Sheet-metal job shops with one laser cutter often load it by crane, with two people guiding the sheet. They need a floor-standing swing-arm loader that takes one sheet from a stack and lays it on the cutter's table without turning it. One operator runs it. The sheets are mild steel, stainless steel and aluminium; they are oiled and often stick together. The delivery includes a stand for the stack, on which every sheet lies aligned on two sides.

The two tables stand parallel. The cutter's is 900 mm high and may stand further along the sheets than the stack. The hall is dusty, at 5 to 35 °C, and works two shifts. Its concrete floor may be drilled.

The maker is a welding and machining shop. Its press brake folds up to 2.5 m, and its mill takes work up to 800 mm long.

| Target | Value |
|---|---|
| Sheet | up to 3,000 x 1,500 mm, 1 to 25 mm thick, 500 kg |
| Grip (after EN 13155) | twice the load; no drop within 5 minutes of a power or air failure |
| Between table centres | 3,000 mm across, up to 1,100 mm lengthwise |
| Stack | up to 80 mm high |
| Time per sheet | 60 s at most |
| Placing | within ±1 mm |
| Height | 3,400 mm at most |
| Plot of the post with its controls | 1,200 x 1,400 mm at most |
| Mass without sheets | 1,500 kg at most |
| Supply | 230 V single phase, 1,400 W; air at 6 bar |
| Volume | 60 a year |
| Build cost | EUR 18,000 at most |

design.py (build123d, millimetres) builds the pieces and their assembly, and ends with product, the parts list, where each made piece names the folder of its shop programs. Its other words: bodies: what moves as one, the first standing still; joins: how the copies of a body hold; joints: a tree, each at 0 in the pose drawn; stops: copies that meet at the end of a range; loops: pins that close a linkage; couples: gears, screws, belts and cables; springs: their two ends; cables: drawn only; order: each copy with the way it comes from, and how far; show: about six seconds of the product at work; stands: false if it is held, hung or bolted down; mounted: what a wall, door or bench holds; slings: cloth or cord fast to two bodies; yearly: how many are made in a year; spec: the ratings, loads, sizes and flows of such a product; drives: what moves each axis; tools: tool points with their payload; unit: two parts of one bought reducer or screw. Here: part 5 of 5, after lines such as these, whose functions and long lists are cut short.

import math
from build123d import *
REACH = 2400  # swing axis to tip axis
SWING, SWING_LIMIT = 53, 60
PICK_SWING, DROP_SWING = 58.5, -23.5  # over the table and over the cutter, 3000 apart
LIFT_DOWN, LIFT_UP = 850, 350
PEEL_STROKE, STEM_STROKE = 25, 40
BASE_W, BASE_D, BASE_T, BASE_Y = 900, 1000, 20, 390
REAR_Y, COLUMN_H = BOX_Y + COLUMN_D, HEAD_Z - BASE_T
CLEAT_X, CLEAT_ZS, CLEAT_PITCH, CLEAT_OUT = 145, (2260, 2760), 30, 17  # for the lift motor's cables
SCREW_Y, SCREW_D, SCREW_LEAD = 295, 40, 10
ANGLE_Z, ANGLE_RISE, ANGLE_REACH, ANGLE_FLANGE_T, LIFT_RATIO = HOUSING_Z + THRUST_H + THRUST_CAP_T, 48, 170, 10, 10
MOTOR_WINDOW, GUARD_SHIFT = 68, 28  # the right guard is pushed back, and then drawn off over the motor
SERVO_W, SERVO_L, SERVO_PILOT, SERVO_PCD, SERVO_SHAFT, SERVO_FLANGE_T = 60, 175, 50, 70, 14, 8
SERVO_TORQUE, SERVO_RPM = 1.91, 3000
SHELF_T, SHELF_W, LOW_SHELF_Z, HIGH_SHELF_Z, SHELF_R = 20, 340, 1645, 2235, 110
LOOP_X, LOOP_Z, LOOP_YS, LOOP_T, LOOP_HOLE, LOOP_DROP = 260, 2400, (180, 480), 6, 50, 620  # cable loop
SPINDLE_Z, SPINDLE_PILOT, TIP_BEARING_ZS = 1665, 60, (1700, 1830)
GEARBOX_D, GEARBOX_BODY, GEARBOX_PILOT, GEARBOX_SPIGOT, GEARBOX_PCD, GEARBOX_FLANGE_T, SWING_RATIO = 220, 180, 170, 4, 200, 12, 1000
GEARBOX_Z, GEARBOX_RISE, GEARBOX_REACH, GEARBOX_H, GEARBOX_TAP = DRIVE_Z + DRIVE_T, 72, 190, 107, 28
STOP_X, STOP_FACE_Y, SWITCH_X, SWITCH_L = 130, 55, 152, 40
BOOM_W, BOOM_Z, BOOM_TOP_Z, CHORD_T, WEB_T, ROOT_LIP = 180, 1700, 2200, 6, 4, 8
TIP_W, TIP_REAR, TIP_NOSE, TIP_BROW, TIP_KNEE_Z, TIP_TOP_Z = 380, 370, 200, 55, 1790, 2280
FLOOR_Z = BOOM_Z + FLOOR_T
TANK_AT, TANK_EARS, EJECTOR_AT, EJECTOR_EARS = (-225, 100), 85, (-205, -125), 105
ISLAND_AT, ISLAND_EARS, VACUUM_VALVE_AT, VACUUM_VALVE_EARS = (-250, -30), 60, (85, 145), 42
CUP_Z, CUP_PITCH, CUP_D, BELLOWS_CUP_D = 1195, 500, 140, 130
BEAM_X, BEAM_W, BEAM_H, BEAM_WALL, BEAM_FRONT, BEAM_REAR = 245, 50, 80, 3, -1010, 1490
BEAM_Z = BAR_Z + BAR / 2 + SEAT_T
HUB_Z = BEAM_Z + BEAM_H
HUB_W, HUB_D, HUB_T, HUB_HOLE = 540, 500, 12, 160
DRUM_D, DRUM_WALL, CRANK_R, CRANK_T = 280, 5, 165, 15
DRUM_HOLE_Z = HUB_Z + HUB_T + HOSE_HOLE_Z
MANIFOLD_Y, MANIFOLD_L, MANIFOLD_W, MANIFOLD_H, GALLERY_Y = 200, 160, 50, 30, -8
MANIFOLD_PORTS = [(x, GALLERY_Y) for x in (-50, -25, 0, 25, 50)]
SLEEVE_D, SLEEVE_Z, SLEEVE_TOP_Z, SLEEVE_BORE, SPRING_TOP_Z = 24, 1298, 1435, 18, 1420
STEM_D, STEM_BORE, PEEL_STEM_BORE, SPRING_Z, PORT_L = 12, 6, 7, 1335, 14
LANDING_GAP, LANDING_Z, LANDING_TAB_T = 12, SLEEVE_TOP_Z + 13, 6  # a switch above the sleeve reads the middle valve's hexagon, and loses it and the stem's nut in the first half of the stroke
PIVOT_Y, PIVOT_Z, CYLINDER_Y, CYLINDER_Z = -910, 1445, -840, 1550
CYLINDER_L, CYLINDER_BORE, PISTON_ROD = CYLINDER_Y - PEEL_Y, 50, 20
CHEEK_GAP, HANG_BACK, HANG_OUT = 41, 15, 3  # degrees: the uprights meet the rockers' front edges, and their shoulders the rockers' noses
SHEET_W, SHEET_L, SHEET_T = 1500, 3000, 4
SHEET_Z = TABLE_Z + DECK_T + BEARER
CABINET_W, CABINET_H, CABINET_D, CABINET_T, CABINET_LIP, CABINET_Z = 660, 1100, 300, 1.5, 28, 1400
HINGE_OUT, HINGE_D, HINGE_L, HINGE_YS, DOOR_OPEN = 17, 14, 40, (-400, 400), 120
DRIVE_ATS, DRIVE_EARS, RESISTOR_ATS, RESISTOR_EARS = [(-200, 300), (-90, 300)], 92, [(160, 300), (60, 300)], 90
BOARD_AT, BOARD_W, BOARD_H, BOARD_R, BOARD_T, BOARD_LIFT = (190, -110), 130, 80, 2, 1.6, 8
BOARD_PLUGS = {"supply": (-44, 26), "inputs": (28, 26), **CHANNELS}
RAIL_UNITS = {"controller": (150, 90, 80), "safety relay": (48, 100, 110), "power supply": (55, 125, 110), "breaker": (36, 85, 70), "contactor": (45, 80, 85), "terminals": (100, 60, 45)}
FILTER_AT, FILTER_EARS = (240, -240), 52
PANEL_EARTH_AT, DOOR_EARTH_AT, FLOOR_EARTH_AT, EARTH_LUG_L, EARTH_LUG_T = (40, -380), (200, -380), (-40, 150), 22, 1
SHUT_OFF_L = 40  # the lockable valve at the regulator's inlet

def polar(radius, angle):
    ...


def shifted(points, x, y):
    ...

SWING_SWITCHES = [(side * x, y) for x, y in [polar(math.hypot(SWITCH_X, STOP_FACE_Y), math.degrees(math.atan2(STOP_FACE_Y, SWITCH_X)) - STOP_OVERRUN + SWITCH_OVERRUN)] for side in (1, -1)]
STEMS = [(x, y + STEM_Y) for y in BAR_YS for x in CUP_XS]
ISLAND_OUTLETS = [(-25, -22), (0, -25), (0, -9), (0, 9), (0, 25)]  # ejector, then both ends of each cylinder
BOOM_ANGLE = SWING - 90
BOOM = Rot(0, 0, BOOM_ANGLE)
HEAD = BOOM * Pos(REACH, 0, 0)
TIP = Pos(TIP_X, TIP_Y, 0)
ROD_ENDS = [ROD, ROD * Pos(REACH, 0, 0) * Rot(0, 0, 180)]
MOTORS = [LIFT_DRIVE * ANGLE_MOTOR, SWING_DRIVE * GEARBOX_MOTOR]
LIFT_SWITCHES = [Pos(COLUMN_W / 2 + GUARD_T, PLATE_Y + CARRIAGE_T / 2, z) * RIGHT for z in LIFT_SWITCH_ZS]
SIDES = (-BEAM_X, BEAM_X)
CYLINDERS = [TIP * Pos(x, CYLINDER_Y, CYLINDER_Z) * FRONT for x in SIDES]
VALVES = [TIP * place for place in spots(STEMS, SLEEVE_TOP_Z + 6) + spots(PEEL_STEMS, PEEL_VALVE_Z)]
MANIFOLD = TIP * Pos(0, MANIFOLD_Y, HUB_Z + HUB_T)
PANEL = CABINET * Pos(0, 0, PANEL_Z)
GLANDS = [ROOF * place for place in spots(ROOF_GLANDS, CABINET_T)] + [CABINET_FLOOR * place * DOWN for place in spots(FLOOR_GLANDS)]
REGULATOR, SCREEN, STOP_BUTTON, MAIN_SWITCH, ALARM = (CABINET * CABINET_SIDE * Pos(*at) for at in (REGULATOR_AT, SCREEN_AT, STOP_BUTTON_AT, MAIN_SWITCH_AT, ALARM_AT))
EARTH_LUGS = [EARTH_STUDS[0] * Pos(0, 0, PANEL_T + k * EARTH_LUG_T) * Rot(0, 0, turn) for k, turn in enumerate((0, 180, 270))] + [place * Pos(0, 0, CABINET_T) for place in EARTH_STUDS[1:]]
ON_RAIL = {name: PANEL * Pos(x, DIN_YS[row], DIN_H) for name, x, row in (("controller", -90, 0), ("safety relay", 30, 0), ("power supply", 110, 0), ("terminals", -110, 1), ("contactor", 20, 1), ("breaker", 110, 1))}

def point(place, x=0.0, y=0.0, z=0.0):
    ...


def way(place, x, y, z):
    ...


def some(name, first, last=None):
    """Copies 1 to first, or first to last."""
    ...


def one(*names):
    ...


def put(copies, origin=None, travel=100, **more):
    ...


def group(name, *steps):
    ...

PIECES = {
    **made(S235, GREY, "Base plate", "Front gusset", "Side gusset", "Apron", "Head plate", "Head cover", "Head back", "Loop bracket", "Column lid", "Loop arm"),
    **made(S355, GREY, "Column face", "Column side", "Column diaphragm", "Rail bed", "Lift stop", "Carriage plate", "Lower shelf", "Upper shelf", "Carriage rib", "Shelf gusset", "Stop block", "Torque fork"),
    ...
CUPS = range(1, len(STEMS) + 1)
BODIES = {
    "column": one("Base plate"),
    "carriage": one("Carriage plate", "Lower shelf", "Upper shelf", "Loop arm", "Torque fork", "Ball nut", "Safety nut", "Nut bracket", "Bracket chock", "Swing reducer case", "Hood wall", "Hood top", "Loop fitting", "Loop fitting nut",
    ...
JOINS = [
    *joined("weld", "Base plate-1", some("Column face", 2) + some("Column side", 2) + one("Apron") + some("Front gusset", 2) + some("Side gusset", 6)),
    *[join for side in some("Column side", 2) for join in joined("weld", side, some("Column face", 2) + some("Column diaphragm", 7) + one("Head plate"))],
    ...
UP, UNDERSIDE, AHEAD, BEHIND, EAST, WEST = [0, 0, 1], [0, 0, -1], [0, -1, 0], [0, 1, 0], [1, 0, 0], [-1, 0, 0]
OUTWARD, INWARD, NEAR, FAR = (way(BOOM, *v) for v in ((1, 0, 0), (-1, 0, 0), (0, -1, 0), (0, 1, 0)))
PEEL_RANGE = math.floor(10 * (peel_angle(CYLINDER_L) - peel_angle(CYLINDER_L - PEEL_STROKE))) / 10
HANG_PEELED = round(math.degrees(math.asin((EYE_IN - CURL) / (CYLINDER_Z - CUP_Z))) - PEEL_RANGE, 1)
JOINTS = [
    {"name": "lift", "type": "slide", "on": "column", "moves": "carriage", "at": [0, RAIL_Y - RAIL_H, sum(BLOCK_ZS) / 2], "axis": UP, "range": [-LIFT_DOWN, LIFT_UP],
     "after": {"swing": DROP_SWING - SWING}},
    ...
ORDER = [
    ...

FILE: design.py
    group("upper cartridge", put("Upper cartridge-1"), put(one("Upper bearing outer ring", "Upper bearing inner ring"), UP)),
    put("@lower cartridge", UNDERSIDE), put(some("Cartridge screw", 8), UNDERSIDE), put("@upper cartridge", path=[[0, 0, 125], [0, -350, 0]]), put(some("Cartridge screw", 9, 16), UP),
    put("Upper trunnion-1", UP, 120), put("Drive plate-1", UP), put(some("Drive screw", 8), UP, 130),
    group("swing drive", put(one("Swing reducer case", "Swing reducer input", "Swing reducer output")), put(["Servo motor case-2", "Servo motor rotor-2"], EAST), put(some("Servo screw", 5, 8), EAST, 200)),
    put("@swing drive", UP, 130), put(some("Swing reducer screw", 12), UP, 130),
    put("Fork lock nut-1", WEST), put("Fork lock nut-2", EAST), put("Fork screw-1", WEST), put("Fork screw-2", EAST),
    group("hood", put("Hood wall-1"), put("Hood top-1", UP), put(some("Hood clinch nut", 4), UNDERSIDE, 130)),
    put("@hood", AHEAD, 450), put(some("Hood screw", 2), WEST), put(some("Hood screw", 3, 4), EAST),
    put("Hood strip-1", path=[[-100, 0, 0], [0, -450, 0]]), put("Hood strip-2", path=[[100, 0, 0], [0, -450, 0]]), put(some("Hood strip screw", 4), UP),
    group("spindle", put("Spindle housing-1"), put(one("Bearing cup", "Bearing cone"), UNDERSIDE), put("Shaft seal-1", UNDERSIDE), put("Spindle-1", UNDERSIDE, 220),
          put(["Bearing cup-2", "Bearing cone-2"], UP), put("Lock nut-1", UP)),
    put("@spindle", path=[[0, 0, 70], way(BOOM, 350, 0, 0)]), put(some("Cartridge screw", 17, 24), UP),
    put("Vacuum reservoir-1", path=[[0, 0, 135], way(BOOM, 550, 0, 0)]), put(one("Ejector", "Valve island", "Vacuum valve"), path=[[0, 0, 150], way(BOOM, 600, 0, 0)]), put(some("Unit screw", 8), UP, 600),
    put("Tip cover-1", OUTWARD, 600), put(some("Cover screw", 4), UP), put(some("Cover screw", 5, 6), OUTWARD),
    group("hub", put("Hub plate-1"), put("Hub drum-1", UP), put(some("Hub rib", 2) + one("Crank web"), UP, 150), put("Hub crank-1", UP), put("Drum grommet-1", WEST),
          put("Manifold-1", BEHIND), put(some("Manifold screw", 2), UP), put(some("Outlet fitting", 5), UP, 30), put("Inlet fitting-1", WEST)),
    put("@hub", UNDERSIDE), put(some("Spindle screw", 8), UNDERSIDE, 200),
    group("tie rod", put("Tie rod-1"), put("Rod plug-1", INWARD), put("Rod plug-2", OUTWARD)),
    group("near rod end", put(one("Rod end", "Rod end ball")), put("Jam nut-1", OUTWARD)),
    group("far rod end", put(["Rod end-2", "Rod end ball-2"]), put("Jam nut-2", INWARD)),
    group("heading link", put("@tie rod"), put("@near rod end", INWARD), put("@far rod end", OUTWARD)),
    put(some("Rod spacer", 2), UP), put("@heading link", UP, 60), put(some("Rod bolt", 2), UP), put(some("Rod lock washer", 2), UNDERSIDE), put(some("Rod nut", 2), UNDERSIDE),
    group("rockers", put("Rocker tube-1"), put("Rocker-2", WEST), put("Rocker-1", WEST), put("Rocker-3", EAST), put("Rocker-4", EAST), put("Round plug-1", WEST), put("Round plug-2", EAST)),
    group("peel bar", put("Peel bar-1"), put(some("Peel bush", 3), UP), put(some("Upright", 2), AHEAD), put(some("Hanger cheek", 4), BEHIND), put("Bar plug-5", WEST), put("Bar plug-10", EAST),
          put(some("Peel stem", 3), UNDERSIDE, 130), put(some("Peel stem nut", 3), UP), put(some("Cup valve", 13, 15), UP), put("Port plug-5", WEST), put(some("Bellows suction cup", 3), UNDERSIDE)),
    *[group(f"bracket {k}", put(f"Cup bracket-{k}"), put(f"Clamp weld nut-{k}", AHEAD)) for k in CUPS],

    group("frame", put(some("Beam", 2)), put(some("Bar seat", 8) + some("Beam strap", 2), UNDERSIDE), put(some("Crossbar", 4), UNDERSIDE), put(some("Hub lug", 4) + some("Cylinder post", 4) + one("Landing tab"), UP),
          put(some("Pivot boss", 2), EAST), put(some("Pivot bush", 2), EAST),
          put(some("Bar plug", 4), WEST), put(some("Bar plug", 6, 9), EAST), put(some("Beam plug", 2), AHEAD), put(some("Beam plug", 3, 4), BEHIND),
          *[put(f"@bracket {k}", AHEAD) for k in CUPS], put(some("Stem sleeve", 12), UNDERSIDE), put(some("Sleeve nut", 12), UP), put(some("Clamp lock nut", 12), AHEAD), put(some("Clamp screw", 12), AHEAD),
          put(some("Stem spring", 12), UNDERSIDE, 130), put(some("Cup stem", 12), UNDERSIDE, 170), put(some("Stem nut", 12), UP), put(some("Cup valve", 12), UP), put(some("Port plug", 4), WEST),
          put(some("Suction cup", 12), UNDERSIDE), put("Landing switch-1", EAST, 60),
          put("@rockers", AHEAD, 250), put("@peel bar", AHEAD, 250), put(one("Peel cylinder barrel", "Peel cylinder rod"), UP), put(["Peel cylinder barrel-2", "Peel cylinder rod-2"], UP),
          put(some("Peel pin", 6)[::2], EAST), put(some("Peel pin", 6)[1::2], WEST),
          put(some("Pin shim", 6)[::2], WEST, 30), put(some("Pin shim", 6)[1::2], EAST, 30), put(some("Pin clip", 6), UP, 30)),
    put("@frame", UNDERSIDE), put(some("Hub screw", 4), path=[[0, 0, 45], [-400, 0, 0]]), put(some("Hub screw", 5, 8), path=[[0, 0, 45], [400, 0, 0]]),
    put("Left guard-1", WEST), put(some("Guard screw", 5), WEST),
    group("right guard", put("Right guard-1"), put(some("Lift limit switch", 2), EAST), put(some("Switch nut", 2), WEST)),
    put("@right guard", path=[[0, GUARD_SHIFT, 0], [250, 0, 0]]), put(some("Guard screw", 6, 10), EAST),
    put(some("Loop fitting", 2), UNDERSIDE), put(some("Loop fitting nut", 2), UP),
    put(one("Lower bellows", "Upper bellows"), AHEAD, 300), put(some("Bellows screw", 6), AHEAD),
    put("Column lid-1", UP, 150), put(some("Lid screw", 5), UP),
    group("cabinet", put("Cabinet shell-1"), put("Cabinet roof-1", UP), put("Cabinet floor-1", UNDERSIDE), put(some("Cabinet sill", 2), BEHIND), put(some("Hinge pin half", 2), WEST),
          put(some("Clinch nut", 2), path=[[60, 0, 0], [0, 300, 0]]), put("Clinch nut-3", path=[[-60, 0, 0], [0, 300, 0]]), put("Blanking screw-1", EAST),
          put(some("Cable gland", 10), UP), put(some("Cable gland", 11, 12), UNDERSIDE),
          put(some("Gland nut", 10), path=[[0, 0, -40], [0, 300, 0]]), put(some("Gland nut", 11, 12), path=[[0, 0, 40], [0, 300, 0]]), put("Air regulator-1", WEST), put(some("Regulator screw", 2), WEST, 150),
          put(one("Touch panel", "Emergency stop button", "Main switch", "Vacuum alarm"), WEST), put(some("Ring nut", 3), path=[[80, 0, 0], [0, 300, 0]]),
          put("Earth stud-3", UNDERSIDE), put("Earth lug-5", path=[[0, 0, 30], [0, 300, 0]]), put("Earth nut-3", path=[[0, 0, 30], [0, 300, 0]])),
    group("panel", put("Mounting panel-1"), put(some("Standoff", 6) + some("Panel clinch nut", 14) + one("Earth stud"), AHEAD),
          put(some("Servo drive", 2) + some("DIN rail", 2) + some("Braking resistor", 2) + one("Mains filter", "Output board"), BEHIND),
          put(some("Panel screw", 14) + some("Board screw", 6), BEHIND, 200), put(one("Controller", "Safety relay", "Power supply", "Terminal block", "Contactor", "Circuit breaker"), BEHIND),
          *[put(lug, BEHIND) for lug in some("Earth lug", 3)], put("Earth nut-1", BEHIND)),
    put("@cabinet", BEHIND), put(some("Panel corner screw", 4), AHEAD, 40), put(some("Panel spacer", 8), BEHIND, 320), put("@panel", path=[[0, 30, 0], [15, 0, 0], [0, 300, 0]]), put(some("Cabinet nut", 8), BEHIND, 320),
    group("door", put("Cabinet door-1"), put(some("Hinge socket half", 2), WEST), put("Door gasket-1", AHEAD), put("Earth stud-2", BEHIND), put("Earth lug-4", AHEAD), put("Earth nut-2", AHEAD),
          *[put([f"Latch housing-{k}", f"Latch knob-{k}"], BEHIND) for k in (1, 2)], put(some("Ring nut", 4, 5), AHEAD), put(some("Latch tongue", 2), AHEAD), put(some("Tongue screw", 2), AHEAD)),
    put("@door", path=[[0, 0, 45], [-9.5, 0, 0], [0, 100, 0]]),
    group("table", put("Side rail-1"), put(some("Joist", 4), EAST), put("Side rail-2", EAST), put("End rail-1", AHEAD), put("End rail-2", BEHIND), put(some("Table leg", 6), UNDERSIDE), put(some("Table foot", 6), UNDERSIDE),
          put(some("Outer strip", 2) + some("Inner strip", 2) + some("Pin plate", 7), UP), put(some("Pin stud", 7), UP), put(some("Locating pin", 7), UP),
          put(one("End stop") + some("Deck stud", 8), UP, 200)),
    group("deck", put("Deck-1"), put(some("Bearer", 4), UP), put(some("Bearer plug", 4), WEST), put(some("Bearer plug", 5, 8), EAST)),
    put("@table", EAST, 1600), put("@deck", UP, 200), put(some("Deck washer", 8), UP), put(some("Deck nut", 8), UP), put("Steel sheet-1", UP, 200),
]

# Supply: 230 V, 10 A by a floor gland, through the main switch, the breaker and the filter to
#   the contactor, which feeds both servo drives (4.5 A, 13.5 A peak and a braking resistor each), and
#   the 24 V, 5 A supply, which feeds the controller, touch panel, alarm and safety relay, and through that relay's delayed contacts the output board. Its minus is earthed.
# Earth: from the cord's terminal on the main switch to the stud on the mounting panel, which is bolted to the column, and on to the studs in door and floor.
# Each motor: a power cable of 4 x 0.75 + 2 x 0.25 from its drive, with an earth core; its thin pair is the brake's (24 V, 0.3 A, output board J3 and J4). An encoder cable to its drive.
# The output board switches every coil in its plus lead, so a core that chafes to earth blows the fuse and pulls nothing in. Each drive's own brake signal works its brake.
# Four limit switches, the air pressure switch, and by the second floor gland the cutter's ready contact: a cable each to the terminal block, and on to the controller's inputs.
# Ejector valve and peel valve (0.13 A each), vacuum valve (0.33 A): output board J5 to J7; they, the vacuum switch and the landing switch share one cable of 12 x 0.34 to the valve island.
# The landing switch ends each descent, at any height of the stack; without its signal the lift can't go down. The lift drive's torque weighs each pick, and a double sheet is set back.
# The vacuum valve lets go only through two switches in series, "landed" and "release"; the controller tries each alone before every lift.
# The stop button opens both channels of the safety relay. The drives stop at peak torque; after 1 s the relay opens both safe torque off inputs of each,
#   drops the contactor, whose mirror contact it reads, and takes the supply from the output board, so the brakes close.
# With the board dead the ejector's valve is open and the vacuum valve joins the cups to the reservoir: the ejector runs on, and the sheet hangs as long as there is air.
# The fence round the cell is the buyer's; its gate switch goes in series with the stop button.
# Air: 6 bar through the shut-off valve and the regulator to the valve island, and on to the ejector and both peel cylinders. No stop shuts it off.
#   For service and after work the shut-off valve is turned by hand and padlocked: it stops the ejector and vents the cylinders, and the check valve keeps the vacuum.
# Vacuum: from the cups through their valves, the manifold, the vacuum valve and the reservoir to the ejector's check valve. All threads on this way have anaerobic sealant.
#   The ejector holds 0.8 bar, at which the fifteen cups carry 16 kN, 3.2 times the payload. A cup that lifts is shut off by its flow check.
#   Before each lift the ejector is shut for 1 s while the controller reads the vacuum switch's analogue output, on a core of the valve island's cable.
#   The lift starts only if the loss is under 1 mbar, so that the reservoir alone would hold for 5 minutes. Under 0.7 bar, or if the air fails, the alarm sounds and the sheet is set down.

BEND, RISER = 3.4, 75  # radius of a cable's bends, in diameters; a hose's upright run behind its valve


def laid(body, place, d, *corners):
    """The points of straight runs with round corners, each with its direction."""
    stops = [Vector(point(place, *corner)) for corner in corners]
    runs = [(b - a).normalized() for a, b in zip(stops, stops[1:])]
    marks = [(stops[0], runs[0])]
    for corner, before, after in zip(stops[1:], runs, runs[1:]):
        tangent = BEND * d * math.tan(math.radians(before.get_angle(after)) / 2)
        marks += [(corner - before * tangent, before), (corner + after * tangent, after)]
    return [[body, [round(v, 2) for v in at], [round(v, 3) for v in run]] for at, run in marks + [(stops[-1], runs[-1])]]


def cable(d, finish, *legs):
    """Each leg is a body, a place and corners."""
    return {"d": d, "finish": finish, "through": [mark for body, place, *corners in legs for mark in laid(body, place, d, *corners)]}


def terminal(unit, way_no, upper):
    """The mouth of a terminal on a rail unit."""
    width, height, depth = RAIL_UNITS[unit]
    return point(ON_RAIL[unit], (way_no - (width // 12 - 1) / 2) * 11, (height / 2 - 10) * (1 if upper else -1), depth - 20)


def wire(d, finish, start, end, plane):
    """Between two terminals in the cabinet, by a plane in front of them."""
    knee = [(start[0], plane, end[2])] if min(abs(start[k] - end[k]) for k in (0, 2)) > 2.2 * BEND * d else []
    return cable(d, finish, ("column", Pos(), start, (start[0], plane, start[2]), *knee, (end[0], plane, end[2]), end))


def side_wire(d, finish, start, end):
    """From a terminal to the back of a control in the side wall."""
    knee = [(start[0], end[1], end[2])] if abs(start[2] - end[2]) > 2.2 * BEND * d else []
    return cable(d, finish, ("column", Pos(), start, (start[0], end[1], start[2]), *knee, end))


def to_gland(start, gland, plane):
    """The corners from a terminal in the cabinet to the underside of a gland in its roof."""
    x, y, z = point(GLANDS[gland])
    level = z - 70 - 9 * (gland % 5)
    return [start, (start[0], plane, start[2]), (start[0], plane, level), (x, y, level)]


def hanging(dx, dy):
    """The half circle at the foot of the loop."""
    radius, middle = (LOOP_YS[1] - LOOP_YS[0]) / 2, sum(LOOP_YS) / 2
    arc = [(polar(radius - dy, -angle), polar(1, -angle - 90)) for angle in (0, 90, 180)]
    return [["carriage", [LOOP_X + dx, round(middle + y, 2), round(LOOP_LOW - LOOP_DROP + radius + z, 2)], [0, round(u), round(v)]] for (y, z), (u, v) in arc]


def looped(d, finish, start, dx, dy, *legs):
    """From the corners on the column through the conduit, at one place in the bundle, and on along the legs."""
    x, (front, rear), (body, place, *corners) = LOOP_X + dx, LOOP_YS, legs[0]
    fixed = laid("column", Pos(), d, *start, (*start[-1][:2], arch(dy)), (x, rear - dy, arch(dy)), (x, rear - dy, LOOP_LOW))
    moving = cable(d, finish, (body, place, (x, front + dy, LOOP_LOW), (x, front + dy, arch(dy)), *corners), *legs[1:])
    return {**moving, "through": fixed + hanging(dx, dy) + moving["through"]}


def arch(dy):
    """The height at which a cable turns over the loop's fittings."""
    return LOOP_Z + 70 + 2 * dy


ORANGE, VIOLET, EARTH, SHEATH, HOSE, AIR_IN = "#e8761a rubber", "#6a3fa0 rubber", "#2f8f4a rubber", "#5a5a5e rubber", "black rubber", "#2b50d8 plastic"
LOOP_LOW, OVER_ROOF = LOOP_Z - 36, CABINET_Z + CABINET_H / 2 + 70
DRIVE_PORTS = [{name: point(PANEL * Pos(*at), *spot) for name, spot in (("motor", (-22, -40, 174)), ("resistor", (-22, -60, 174)), ("mains", (-22, 35, 174)), ("encoder", (5, -45, 170)), ("control", (5, 6, 170)),
                                                                              ("brake", (5, -8, 170)), ("torque off", (5, 45, 170)))}
               for at in DRIVE_ATS]
SOCKETS = [[point(motor, SERVO_W / 2 + 18, 0, SERVO_L - 55), point(motor, SERVO_W / 2 + 13, 0, SERVO_L - 13)] for motor in MOTORS]
BOARD_PORTS = {name: point(PANEL * Pos(*BOARD_AT), *at, BOARD_LIFT + BOARD_T) for name, at in BOARD_PLUGS.items()}
FILTER_IN, FILTER_OUT = (point(PANEL * Pos(*FILTER_AT), 0, y, 45) for y in (-35, 35))
SWITCH_IN, SWITCH_OUT, SWITCH_EARTH = (point(MAIN_SWITCH, x, y, -60) for x, y in ((5, 0), (-5, 2), (-2, -6)))
LUG_MOUTHS, LUG_LEADS = ([point(lug, EARTH_LUG_L + out, 0, 3) for lug in EARTH_LUGS] for out in (0, 25))
INLETS = [point(place) for place in GLANDS[-2:]]

CABINET_WIRES = [
    cable(9, HOSE, ("column", Pos(), (INLETS[0][0], 1100, BASE_T + 6), (*INLETS[0][:2], BASE_T + 6), (*INLETS[0][:2], 950), (INLETS[0][0], SWITCH_IN[1], 1080), (INLETS[0][0], *SWITCH_IN[1:]), SWITCH_IN)),
    cable(6, SHEATH, ("column", Pos(), (INLETS[1][0], 1100, BASE_T + 6), (*INLETS[1][:2], BASE_T + 6), (*INLETS[1][:2], 950), (terminal("terminals", 7, False)[0], 760, 950),
                      (terminal("terminals", 7, False)[0], 760, terminal("terminals", 7, False)[2]), terminal("terminals", 7, False))),
    cable(4, EARTH, ("column", Pos(), SWITCH_EARTH, (-240, *SWITCH_EARTH[1:]), (-240, SWITCH_EARTH[1], LUG_LEADS[0][2]), (LUG_LEADS[0][0], SWITCH_EARTH[1], LUG_LEADS[0][2]), LUG_LEADS[0], LUG_MOUTHS[0])),
    cable(4, EARTH, ("column", Pos(), LUG_MOUTHS[1], LUG_LEADS[1], (10, 800, 1000), (10, 800, 900), (10, 880, 900), (-200, 880, 900)),
          ("door", Pos(), (-285, LUG_LEADS[3][1], 960), (-285, *LUG_LEADS[3][1:]), LUG_MOUTHS[3])),  # slack for the door
    cable(4, EARTH, ("column", Pos(), LUG_MOUTHS[2], LUG_LEADS[2], LUG_LEADS[4], LUG_MOUTHS[4])),
    side_wire(6, HOSE, terminal("breaker", 1, True), SWITCH_OUT),
    wire(6, HOSE, terminal("breaker", 1, False), FILTER_IN, 770),
    wire(6, HOSE, FILTER_OUT, terminal("contactor", 2, True), 780),
    wire(5, HOSE, terminal("contactor", 1, True), terminal("power supply", 2, False), 790),
    *[wire(6, HOSE, terminal("contactor", k, False), ports["mains"], 856 + 7 * k) for k, ports in enumerate(DRIVE_PORTS)],
    *[wire(5, ORANGE, ports["resistor"], point(PANEL * Pos(*at), 0, -70, 30), 885 + 7 * k) for k, (ports, at) in enumerate(zip(DRIVE_PORTS, RESISTOR_ATS))],
    wire(4, AIR_IN, terminal("power supply", 0, True), terminal("controller", 11, True), 800),
    wire(4, AIR_IN, terminal("power supply", 1, True), terminal("safety relay", 3, True), 790),
    wire(4, AIR_IN, terminal("safety relay", 3, False), BOARD_PORTS["supply"], 780),
    wire(5, SHEATH, terminal("controller", 9, False), BOARD_PORTS["inputs"], 835),
    *[wire(4, SHEATH, BOARD_PORTS[name], terminal("terminals", 4 + k, False), 808 + 5 * k) for k, name in enumerate(("ejector", "peel", "release"))],
    *[wire(4, SHEATH, BOARD_PORTS[f"brake {k + 1}"], ports["motor"], 845 + 5 * k) for k, ports in enumerate(DRIVE_PORTS)],
    *[wire(5, SHEATH, terminal("controller", 2 + 3 * k, True), ports["control"], 870) for k, ports in enumerate(DRIVE_PORTS)],
    wire(7, SHEATH, terminal("controller", 5, False), terminal("terminals", 0, False), 790),
    side_wire(5, VIOLET, terminal("controller", 7, True), point(SCREEN, -35, 0, -32)),
    side_wire(5, "yellow plastic", terminal("safety relay", 0, True), point(STOP_BUTTON, 0, 0, -45)),
    wire(4, "yellow plastic", terminal("safety relay", 0, False), terminal("contactor", 0, True), 800),
    wire(4, "yellow plastic", terminal("safety relay", 1, False), terminal("contactor", 2, False), 826),
    *[wire(5, "yellow plastic", terminal("safety relay", 1 + k, True), ports["torque off"], 899 + 7 * k) for k, ports in enumerate(DRIVE_PORTS)],
    *[wire(4, SHEATH, ports["brake"], point(PANEL * Pos(*BOARD_AT), BOARD_PLUGS["inputs"][0] - 15 + 5 * k, BOARD_PLUGS["inputs"][1], BOARD_LIFT + BOARD_T), 913 + 6 * k) for k, ports in enumerate(DRIVE_PORTS)],
    side_wire(4, SHEATH, terminal("controller", 11, False), point(ALARM, 0, 0, -45)),
]


def lift_motor_cable(d, finish, port, gland, side, socket):
    """Up the column's back through both cleats, and past the head plate."""
    corners, x, y, level = to_gland(DRIVE_PORTS[0][port], gland, 875), CLEAT_X + side * CLEAT_PITCH / 2, REAR_Y + CLEAT_OUT, CLEAT_ZS[1] + 56 - 12 * side
    return cable(d, finish, ("column", Pos(), *corners, (*corners[-1][:2], OVER_ROOF + 30), (x, y, CLEAT_ZS[0] - 60), (x, y, level), (socket[0], y, level), (socket[0], y, socket[2]), socket))


def lift_switch_cable(k):
    corners, (x, y, z) = to_gland(terminal("terminals", 6 + k, True), k, 850), point(LIFT_SWITCHES[k], 16, 0, 23)
    level = max(z, OVER_ROOF)
    return cable(4, HOSE, ("column", Pos(), *corners, (*corners[-1][:2], level), (x, REAR_Y - 20, level), *[(x, REAR_Y - 20, z)] * (z < level), (x, y, z)))


def pressure_switch_cable():
    corners, (x, y, z) = to_gland(terminal("terminals", 1, True), 9, 868), point(REGULATOR, 0, 30, 20)
    return cable(4, HOSE, ("column", Pos(), *corners, (*corners[-1][:2], OVER_ROOF), (x, y, OVER_ROOF), (x, y, z)))


def swing_motor_cable(d, finish, port, gland, dx, dy, socket):
    x, y, z = socket[0], socket[1] + 55, socket[2]
    return looped(d, finish, to_gland(DRIVE_PORTS[1][port], gland, 880), dx, dy, ("carriage", Pos(), (x, y, arch(dy)), (x, y, z), socket))


def swing_switch_cable(k, dx, dy):
    (x, y), side, under = SWING_SWITCHES[k], (190, 90 + 22 * k), HIGH_SHELF_Z - 29
    round_back = [(x, side[1], under)] * (x < 0)
    return looped(4, HOSE, to_gland(terminal("terminals", 2 + k, True), 2 + k, 856), dx, dy,
                  ("carriage", Pos(), (*side, arch(dy)), (*side, under), *round_back, (x, y, under), (x, y, HIGH_SHELF_Z - 14)))


def tip_cable(d, finish, start, dx, dy, side, end):
    """Through the loop, down the swing reducer and the upper trunnion, and along the boom."""
    level, (x, y, _) = BOOM_TOP_Z - 130, point(BOOM, 0, side)
    return looped(d, finish, start, dx, dy, ("carriage", Pos(), (x, y, arch(dy)), (x, y, GEARBOX_Z + GEARBOX_H)),
                  ("boom", HEAD, (-REACH, side, BOOM_TOP_Z - 40), (-REACH, side, level), (-TIP_REAR - 200, side, level), (-TIP_REAR - 40, end[1], level), (*end[:2], level), end))


def in_tip(at, x, y, z):
    return at[0] + x, at[1] + y, FLOOR_Z + z


def bridge(d, finish, start, end, top):
    """An arch between two upright ports in the tip housing."""
    return cable(d, finish, ("boom", HEAD, start, (*start[:2], FLOOR_Z + top), (*end[:2], FLOOR_Z + top), end))


def down_spindle(start, top, x, y):
    return "boom", HEAD, start, (*start[:2], FLOOR_Z + top), (*point(Rot(0, 0, -BOOM_ANGLE), x, y)[:2], FLOOR_Z + top), (*point(Rot(0, 0, -BOOM_ANGLE), x, y)[:2], TIP_BEARING_ZS[1] + 20)


def peel_hose(k):
    cylinder, along = k // 2, (55, 180)[k % 2]
    (x, y), (out_y, out_z) = ((-6, -10), (6, -10), (6, 10), (-6, 10))[k], ((-12, -6), (-12, 6), (12, -6), (12, 6))[k]
    level, lane, end_y, over = DRUM_HOLE_Z + out_z, -DRUM_D / 2 - 40 - 8 * (3 - k), CYLINDER_Y - along, CYLINDER_Z + 65
    return cable(6, ORANGE, down_spindle(in_tip(ISLAND_AT, *ISLAND_OUTLETS[k + 1], 84), 190 + 8 * k, x, y),
                 ("frame", TIP, (x, y, SPINDLE_Z), (x, y, level), (lane, out_y, level), (lane, -HUB_D / 2 - 8 * k, level), (SIDES[cylinder] + 8 * (k % 2), -HUB_D / 2 - 150, HUB_Z + 4),
                  (SIDES[cylinder] + 8 * (k % 2), CYLINDER_Y + 130, HUB_Z + 4), (SIDES[cylinder] + 8 * (k % 2), CYLINDER_Y + 30, over)),
                 (f"barrel {cylinder + 1}", TIP, (SIDES[cylinder], end_y + 30, over), (SIDES[cylinder], end_y, over), (SIDES[cylinder], end_y, CYLINDER_Z + 40)))


def valve_body(k):
    return f"cup {k + 1}" if k < len(STEMS) else "peel bar"


def behind_bar(k):
    """How far under its valve a hose runs, hidden by the crossbar."""
    return -45 if k < len(STEMS) else -62


def into_valve(k, side):
    """The leg that rises from behind the bar into a valve's rear port."""
    return valve_body(k), VALVES[k], (side * 70, RISER, behind_bar(k)), (0, RISER, behind_bar(k)), (0, RISER, 26), (0, 26, 26)


def feed_hose(row, port):
    """From the manifold along the right beam to the right cup of a row."""
    (x, y), k = shifted(MANIFOLD_PORTS, 0, MANIFOLD_Y)[port], 3 * row + 2
    _, rear, z = (v - o for v, o in zip(point(VALVES[k], 0, RISER, behind_bar(k)), point(TIP)))
    top, lane, low = HUB_Z + 110 + 11 * (port % 2), BEAM_X + 50 + 11 * (port % 3), BEAM_Z + 20 + 11 * (port % 2)
    return cable(10, HOSE, ("frame", TIP, (x, y, HUB_Z + HUB_T + MANIFOLD_H + 20), (x, y, top), (lane, y, top), (lane, y, low), (lane, rear + (70 if rear < y else -25), low),
                            (lane + 40, rear, z), (lane + 75, rear, z)), into_valve(k, -1))


def link_hose(k):
    """From a cup's valve under the beam to the next on its left."""
    low, body = behind_bar(k), "frame" if k < len(STEMS) else "peel bar"
    return cable(10, HOSE, (valve_body(k), VALVES[k], (-32, 0, 26), (-70, 0, 26), (-70, 50, low), (-120, 50, low)), (body, VALVES[k], (-200, 50, low), (-300, 50, low)), into_valve(k - 1, 1))


MANIFOLD_AXIS = (MANIFOLD_Y + GALLERY_Y, HUB_Z + HUB_T + MANIFOLD_H / 2)
(AIR_X, AIR_IN_Y, AIR_Z), (_, AIR_OUT_Y, _) = (point(REGULATOR, x, 0, 72) for x in (-50 - SHUT_OFF_L, 50))
CABLES = CABINET_WIRES + [
    lift_motor_cable(8, ORANGE, "motor", 5, -1, SOCKETS[0][0]),
    lift_motor_cable(6, VIOLET, "encoder", 6, 1, SOCKETS[0][1]),
    *[lift_switch_cable(k) for k in (0, 1)],
    pressure_switch_cable(),
    {"d": 42, "finish": HOSE, "through": [["column", [LOOP_X, LOOP_YS[1], LOOP_Z - 12], UNDERSIDE], *hanging(0, 0), ["carriage", [LOOP_X, LOOP_YS[0], LOOP_Z - 12], UP]]},  # corrugated conduit
    swing_motor_cable(8, ORANGE, "motor", 7, 0, -11, SOCKETS[1][0]),
    swing_motor_cable(6, VIOLET, "encoder", 8, 10, -6, SOCKETS[1][1]),
    swing_switch_cable(0, -9, -8),
    swing_switch_cable(1, -12, -2),
    tip_cable(8, SHEATH, to_gland(terminal("terminals", 4, True), 4, 862), -7, 8, -7, in_tip(ISLAND_AT, 30, 0, 70)),
    tip_cable(12, AIR_IN, [(AIR_X, AIR_OUT_Y, AIR_Z), (AIR_X, REAR_Y + 20, AIR_Z), (AIR_X, REAR_Y + 20, OVER_ROOF + 40), (LOOP_X, REAR_Y + 20, OVER_ROOF + 40)], 6, 7, 6, in_tip(ISLAND_AT, -43, 0, 84)),
    cable(12, AIR_IN, ("column", Pos(), (AIR_X, 1100, 6), (AIR_X, AIR_IN_Y + 60, 6), (AIR_X, AIR_IN_Y + 60, AIR_Z), (AIR_X, AIR_IN_Y, AIR_Z))),
    bridge(10, ORANGE, in_tip(ISLAND_AT, *ISLAND_OUTLETS[0], 84), in_tip(EJECTOR_AT, 68, 0, 101), 240),
    bridge(4, HOSE, in_tip(EJECTOR_AT, 30, 0, 111), in_tip(ISLAND_AT, 30, -13, 70), 140),
    bridge(4, HOSE, in_tip(VACUUM_VALVE_AT, 0, -50, 44), in_tip(ISLAND_AT, 30, 13, 70), 160),
    bridge(12, HOSE, in_tip(TANK_AT, -22, 0, 422), in_tip(EJECTOR_AT, -10, 0, 69), 480),
    bridge(12, HOSE, in_tip(VACUUM_VALVE_AT, -19, 0, 70), in_tip(TANK_AT, 22, 0, 422), 470),
    cable(14, HOSE, down_spindle(in_tip(VACUUM_VALVE_AT, 19, 0, 70), 240, 0, 0),
          ("frame", TIP, (0, 0, SPINDLE_Z + 20), (0, 0, DRUM_HOLE_Z), (-BEAM_X, 0, DRUM_HOLE_Z), (-BEAM_X, MANIFOLD_AXIS[0] - 70, DRUM_HOLE_Z - 10), (-BEAM_X + 50, *MANIFOLD_AXIS), (-MANIFOLD_L / 2 - 20, *MANIFOLD_AXIS))),
    cable(4, HOSE, down_spindle(in_tip(ISLAND_AT, 30, 25, 70), 226, 12, 0),
          ("frame", TIP, (12, 0, SPINDLE_Z), (12, 0, HUB_Z - 20), (95, -80, HUB_Z - 20), (95, STEMS[4][1], LANDING_Z), (LANDING_GAP + SWITCH_L + 14, STEMS[4][1], LANDING_Z))),
    *[peel_hose(k) for k in range(4)],
    *[feed_hose(row, port) for row, port in ((4, 0), (0, 1), (1, 2), (2, 4), (3, 3))],
    *[link_hose(k) for k in range(len(VALVES)) if k % 3],
]

LIFT_FORCE = round(SERVO_TORQUE * LIFT_RATIO * 0.94 * 2 * math.pi * 1000 / SCREW_LEAD * 0.9, -2)  # with the efficiencies of reducer and screw
SWING_TORQUE, SWING_PEAK = round(SERVO_TORQUE * SWING_RATIO * 0.72, -1), 2400  # the drive limits the peak for the reducer's sake
PEEL_TORQUE = round(2 * 0.6 * math.pi / 4 * (CYLINDER_BORE ** 2 - PISTON_ROD ** 2) * (CYLINDER_Z - PIVOT_Z) / 1000, -1)
ONTO_SHEET = SHEET_Z + SHEET_T - CUP_Z

product = {
    "name": "Swing-arm sheet loading manipulator",
    "yearly": 60,
    "pieces": PIECES,
    "bodies": BODIES,
    "joins": JOINS,
    "joints": JOINTS,
    "loops": [{"between": ["tie rod", "frame"], "at": point(ROD_ENDS[1]), "axis": UP},
              *[{"between": [f"piston {k}", "rockers"], "at": point(place, z=CYLINDER_L), "axis": WEST} for k, place in enumerate(CYLINDERS, 1)]],
    "couples": [
        {"follows": "lift screw", "drive": "lift", "ratio": -360 / SCREW_LEAD, "between": ["Ball screw-1", "Ball nut-1"], "unit": True},
        {"follows": "lift rotor", "drive": "lift screw", "ratio": LIFT_RATIO, "between": ["Lift reducer input-1", "Lift reducer output-1"], "unit": True},
        {"follows": "swing rotor", "drive": "swing", "ratio": SWING_RATIO, "between": ["Swing reducer input-1", "Swing reducer output-1"], "unit": True},
    ],
    "stops": [
        {"joint": "lift", "at": -LIFT_DOWN, "between": ["Nut bracket-1", "Buffer-1"]},
        {"joint": "lift", "at": LIFT_UP, "between": ["Nut bracket-1", "Buffer-3"]},
        *[{"joint": "hanger", "at": at, "between": ["Upright-1", "Rocker-1"]} for at in (-HANG_BACK, HANG_OUT)],
        *[{"joint": "door", "at": at, "between": ["Hinge socket half-1", "Hinge pin half-1"]} for at in (0, DOOR_OPEN)],
        *[{"joint": f"piston {k}", "at": at, "between": [f"Peel cylinder rod-{k}", f"Peel cylinder barrel-{k}"]} for k in (1, 2) for at in (0, PEEL_STROKE)],
        *[{"joint": f"cup {k}", "at": at, "between": [f"{name}-{k}", f"Stem sleeve-{k}"]} for k in CUPS for at, name in ((0, "Stem nut"), (STEM_STROKE, "Suction cup"))],
    ],
    "springs": [{"copy": f"Stem spring-{k}", "from": [f"cup {k}", point(TIP, x, y, SPRING_Z)], "to": ["frame", point(TIP, x, y, SPRING_TOP_Z)]} for k, (x, y) in zip(CUPS, STEMS)],
    "slings": [["Lower bellows-1", "column", "carriage"], ["Upper bellows-1", "column", "carriage"]],
    "drives": [
        # 3 m/min with the full load; 5.5 m/min is for the empty frame, with the motor at 5500 rpm
        {"joint": "lift", "by": ["Servo motor case-1", "Servo motor rotor-1"], "rated": LIFT_FORCE, "peak": 2.5 * LIFT_FORCE, "speed": 92, "brake": True},
        # With the full load, which crosses from table to cutter in 5.5 s; the empty frame comes back in 3.4 s at 30 degrees a second, with no more energy
        {"joint": "swing", "by": ["Servo motor case-2", "Servo motor rotor-2"], "rated": SWING_TORQUE, "peak": SWING_PEAK, "speed": 6 * SERVO_RPM / SWING_RATIO, "brake": True},
        # Both cylinders pull together, and the rating is theirs together
        {"joint": "peel", "by": ["Peel cylinder barrel-1", "Peel cylinder rod-1"], "rated": PEEL_TORQUE, "peak": PEEL_TORQUE, "speed": 30},
    ],
    "tools": [{"on": "Suction cup-5", "at": point(TIP, *STEMS[4], CUP_Z), "payload_kg": 500}],  # all fifteen cups share it
    "cables": CABLES,
    "order": ORDER,
    "show": [
        {"move": {"swing": PICK_SWING - SWING}, "seconds": 0.4},
        {"move": {"lift": ONTO_SHEET}, "seconds": 1.1},
        {"move": {"peel": PEEL_RANGE, "hanger": HANG_PEELED}, "seconds": 0.5},
        {"move": {"lift": LIFT_UP - 50, "peel": 0, "hanger": 0}, "seconds": 1.2},
        {"move": {"swing": DROP_SWING - SWING}, "seconds": 1.4},
        {"move": {"lift": -300}, "seconds": 0.7},
        {"move": {"lift": 0, "swing": 0}, "seconds": 1.3},
    ],
    "stands": False,
    "mounted": one("Base plate") + some("Table foot", 6),
    "spec": {"grams": (500 + 140 + 190 + 60 + 250) * 1000, "volts": 230, "watts": 1400,
             "flows": [{"of": "air", "bar": -0.8, "in": point(MANIFOLD, *MANIFOLD_PORTS[-1], MANIFOLD_H + 15), "out": point(MANIFOLD, -MANIFOLD_L / 2 - 15, GALLERY_Y, MANIFOLD_H / 2), "bore": 6},
                       {"of": "air", "bar": -0.8, "in": point(TIP, *STEMS[4], CUP_Z + 25), "out": point(VALVES[4], 0, 20, 26), "bore": 5}]},
}
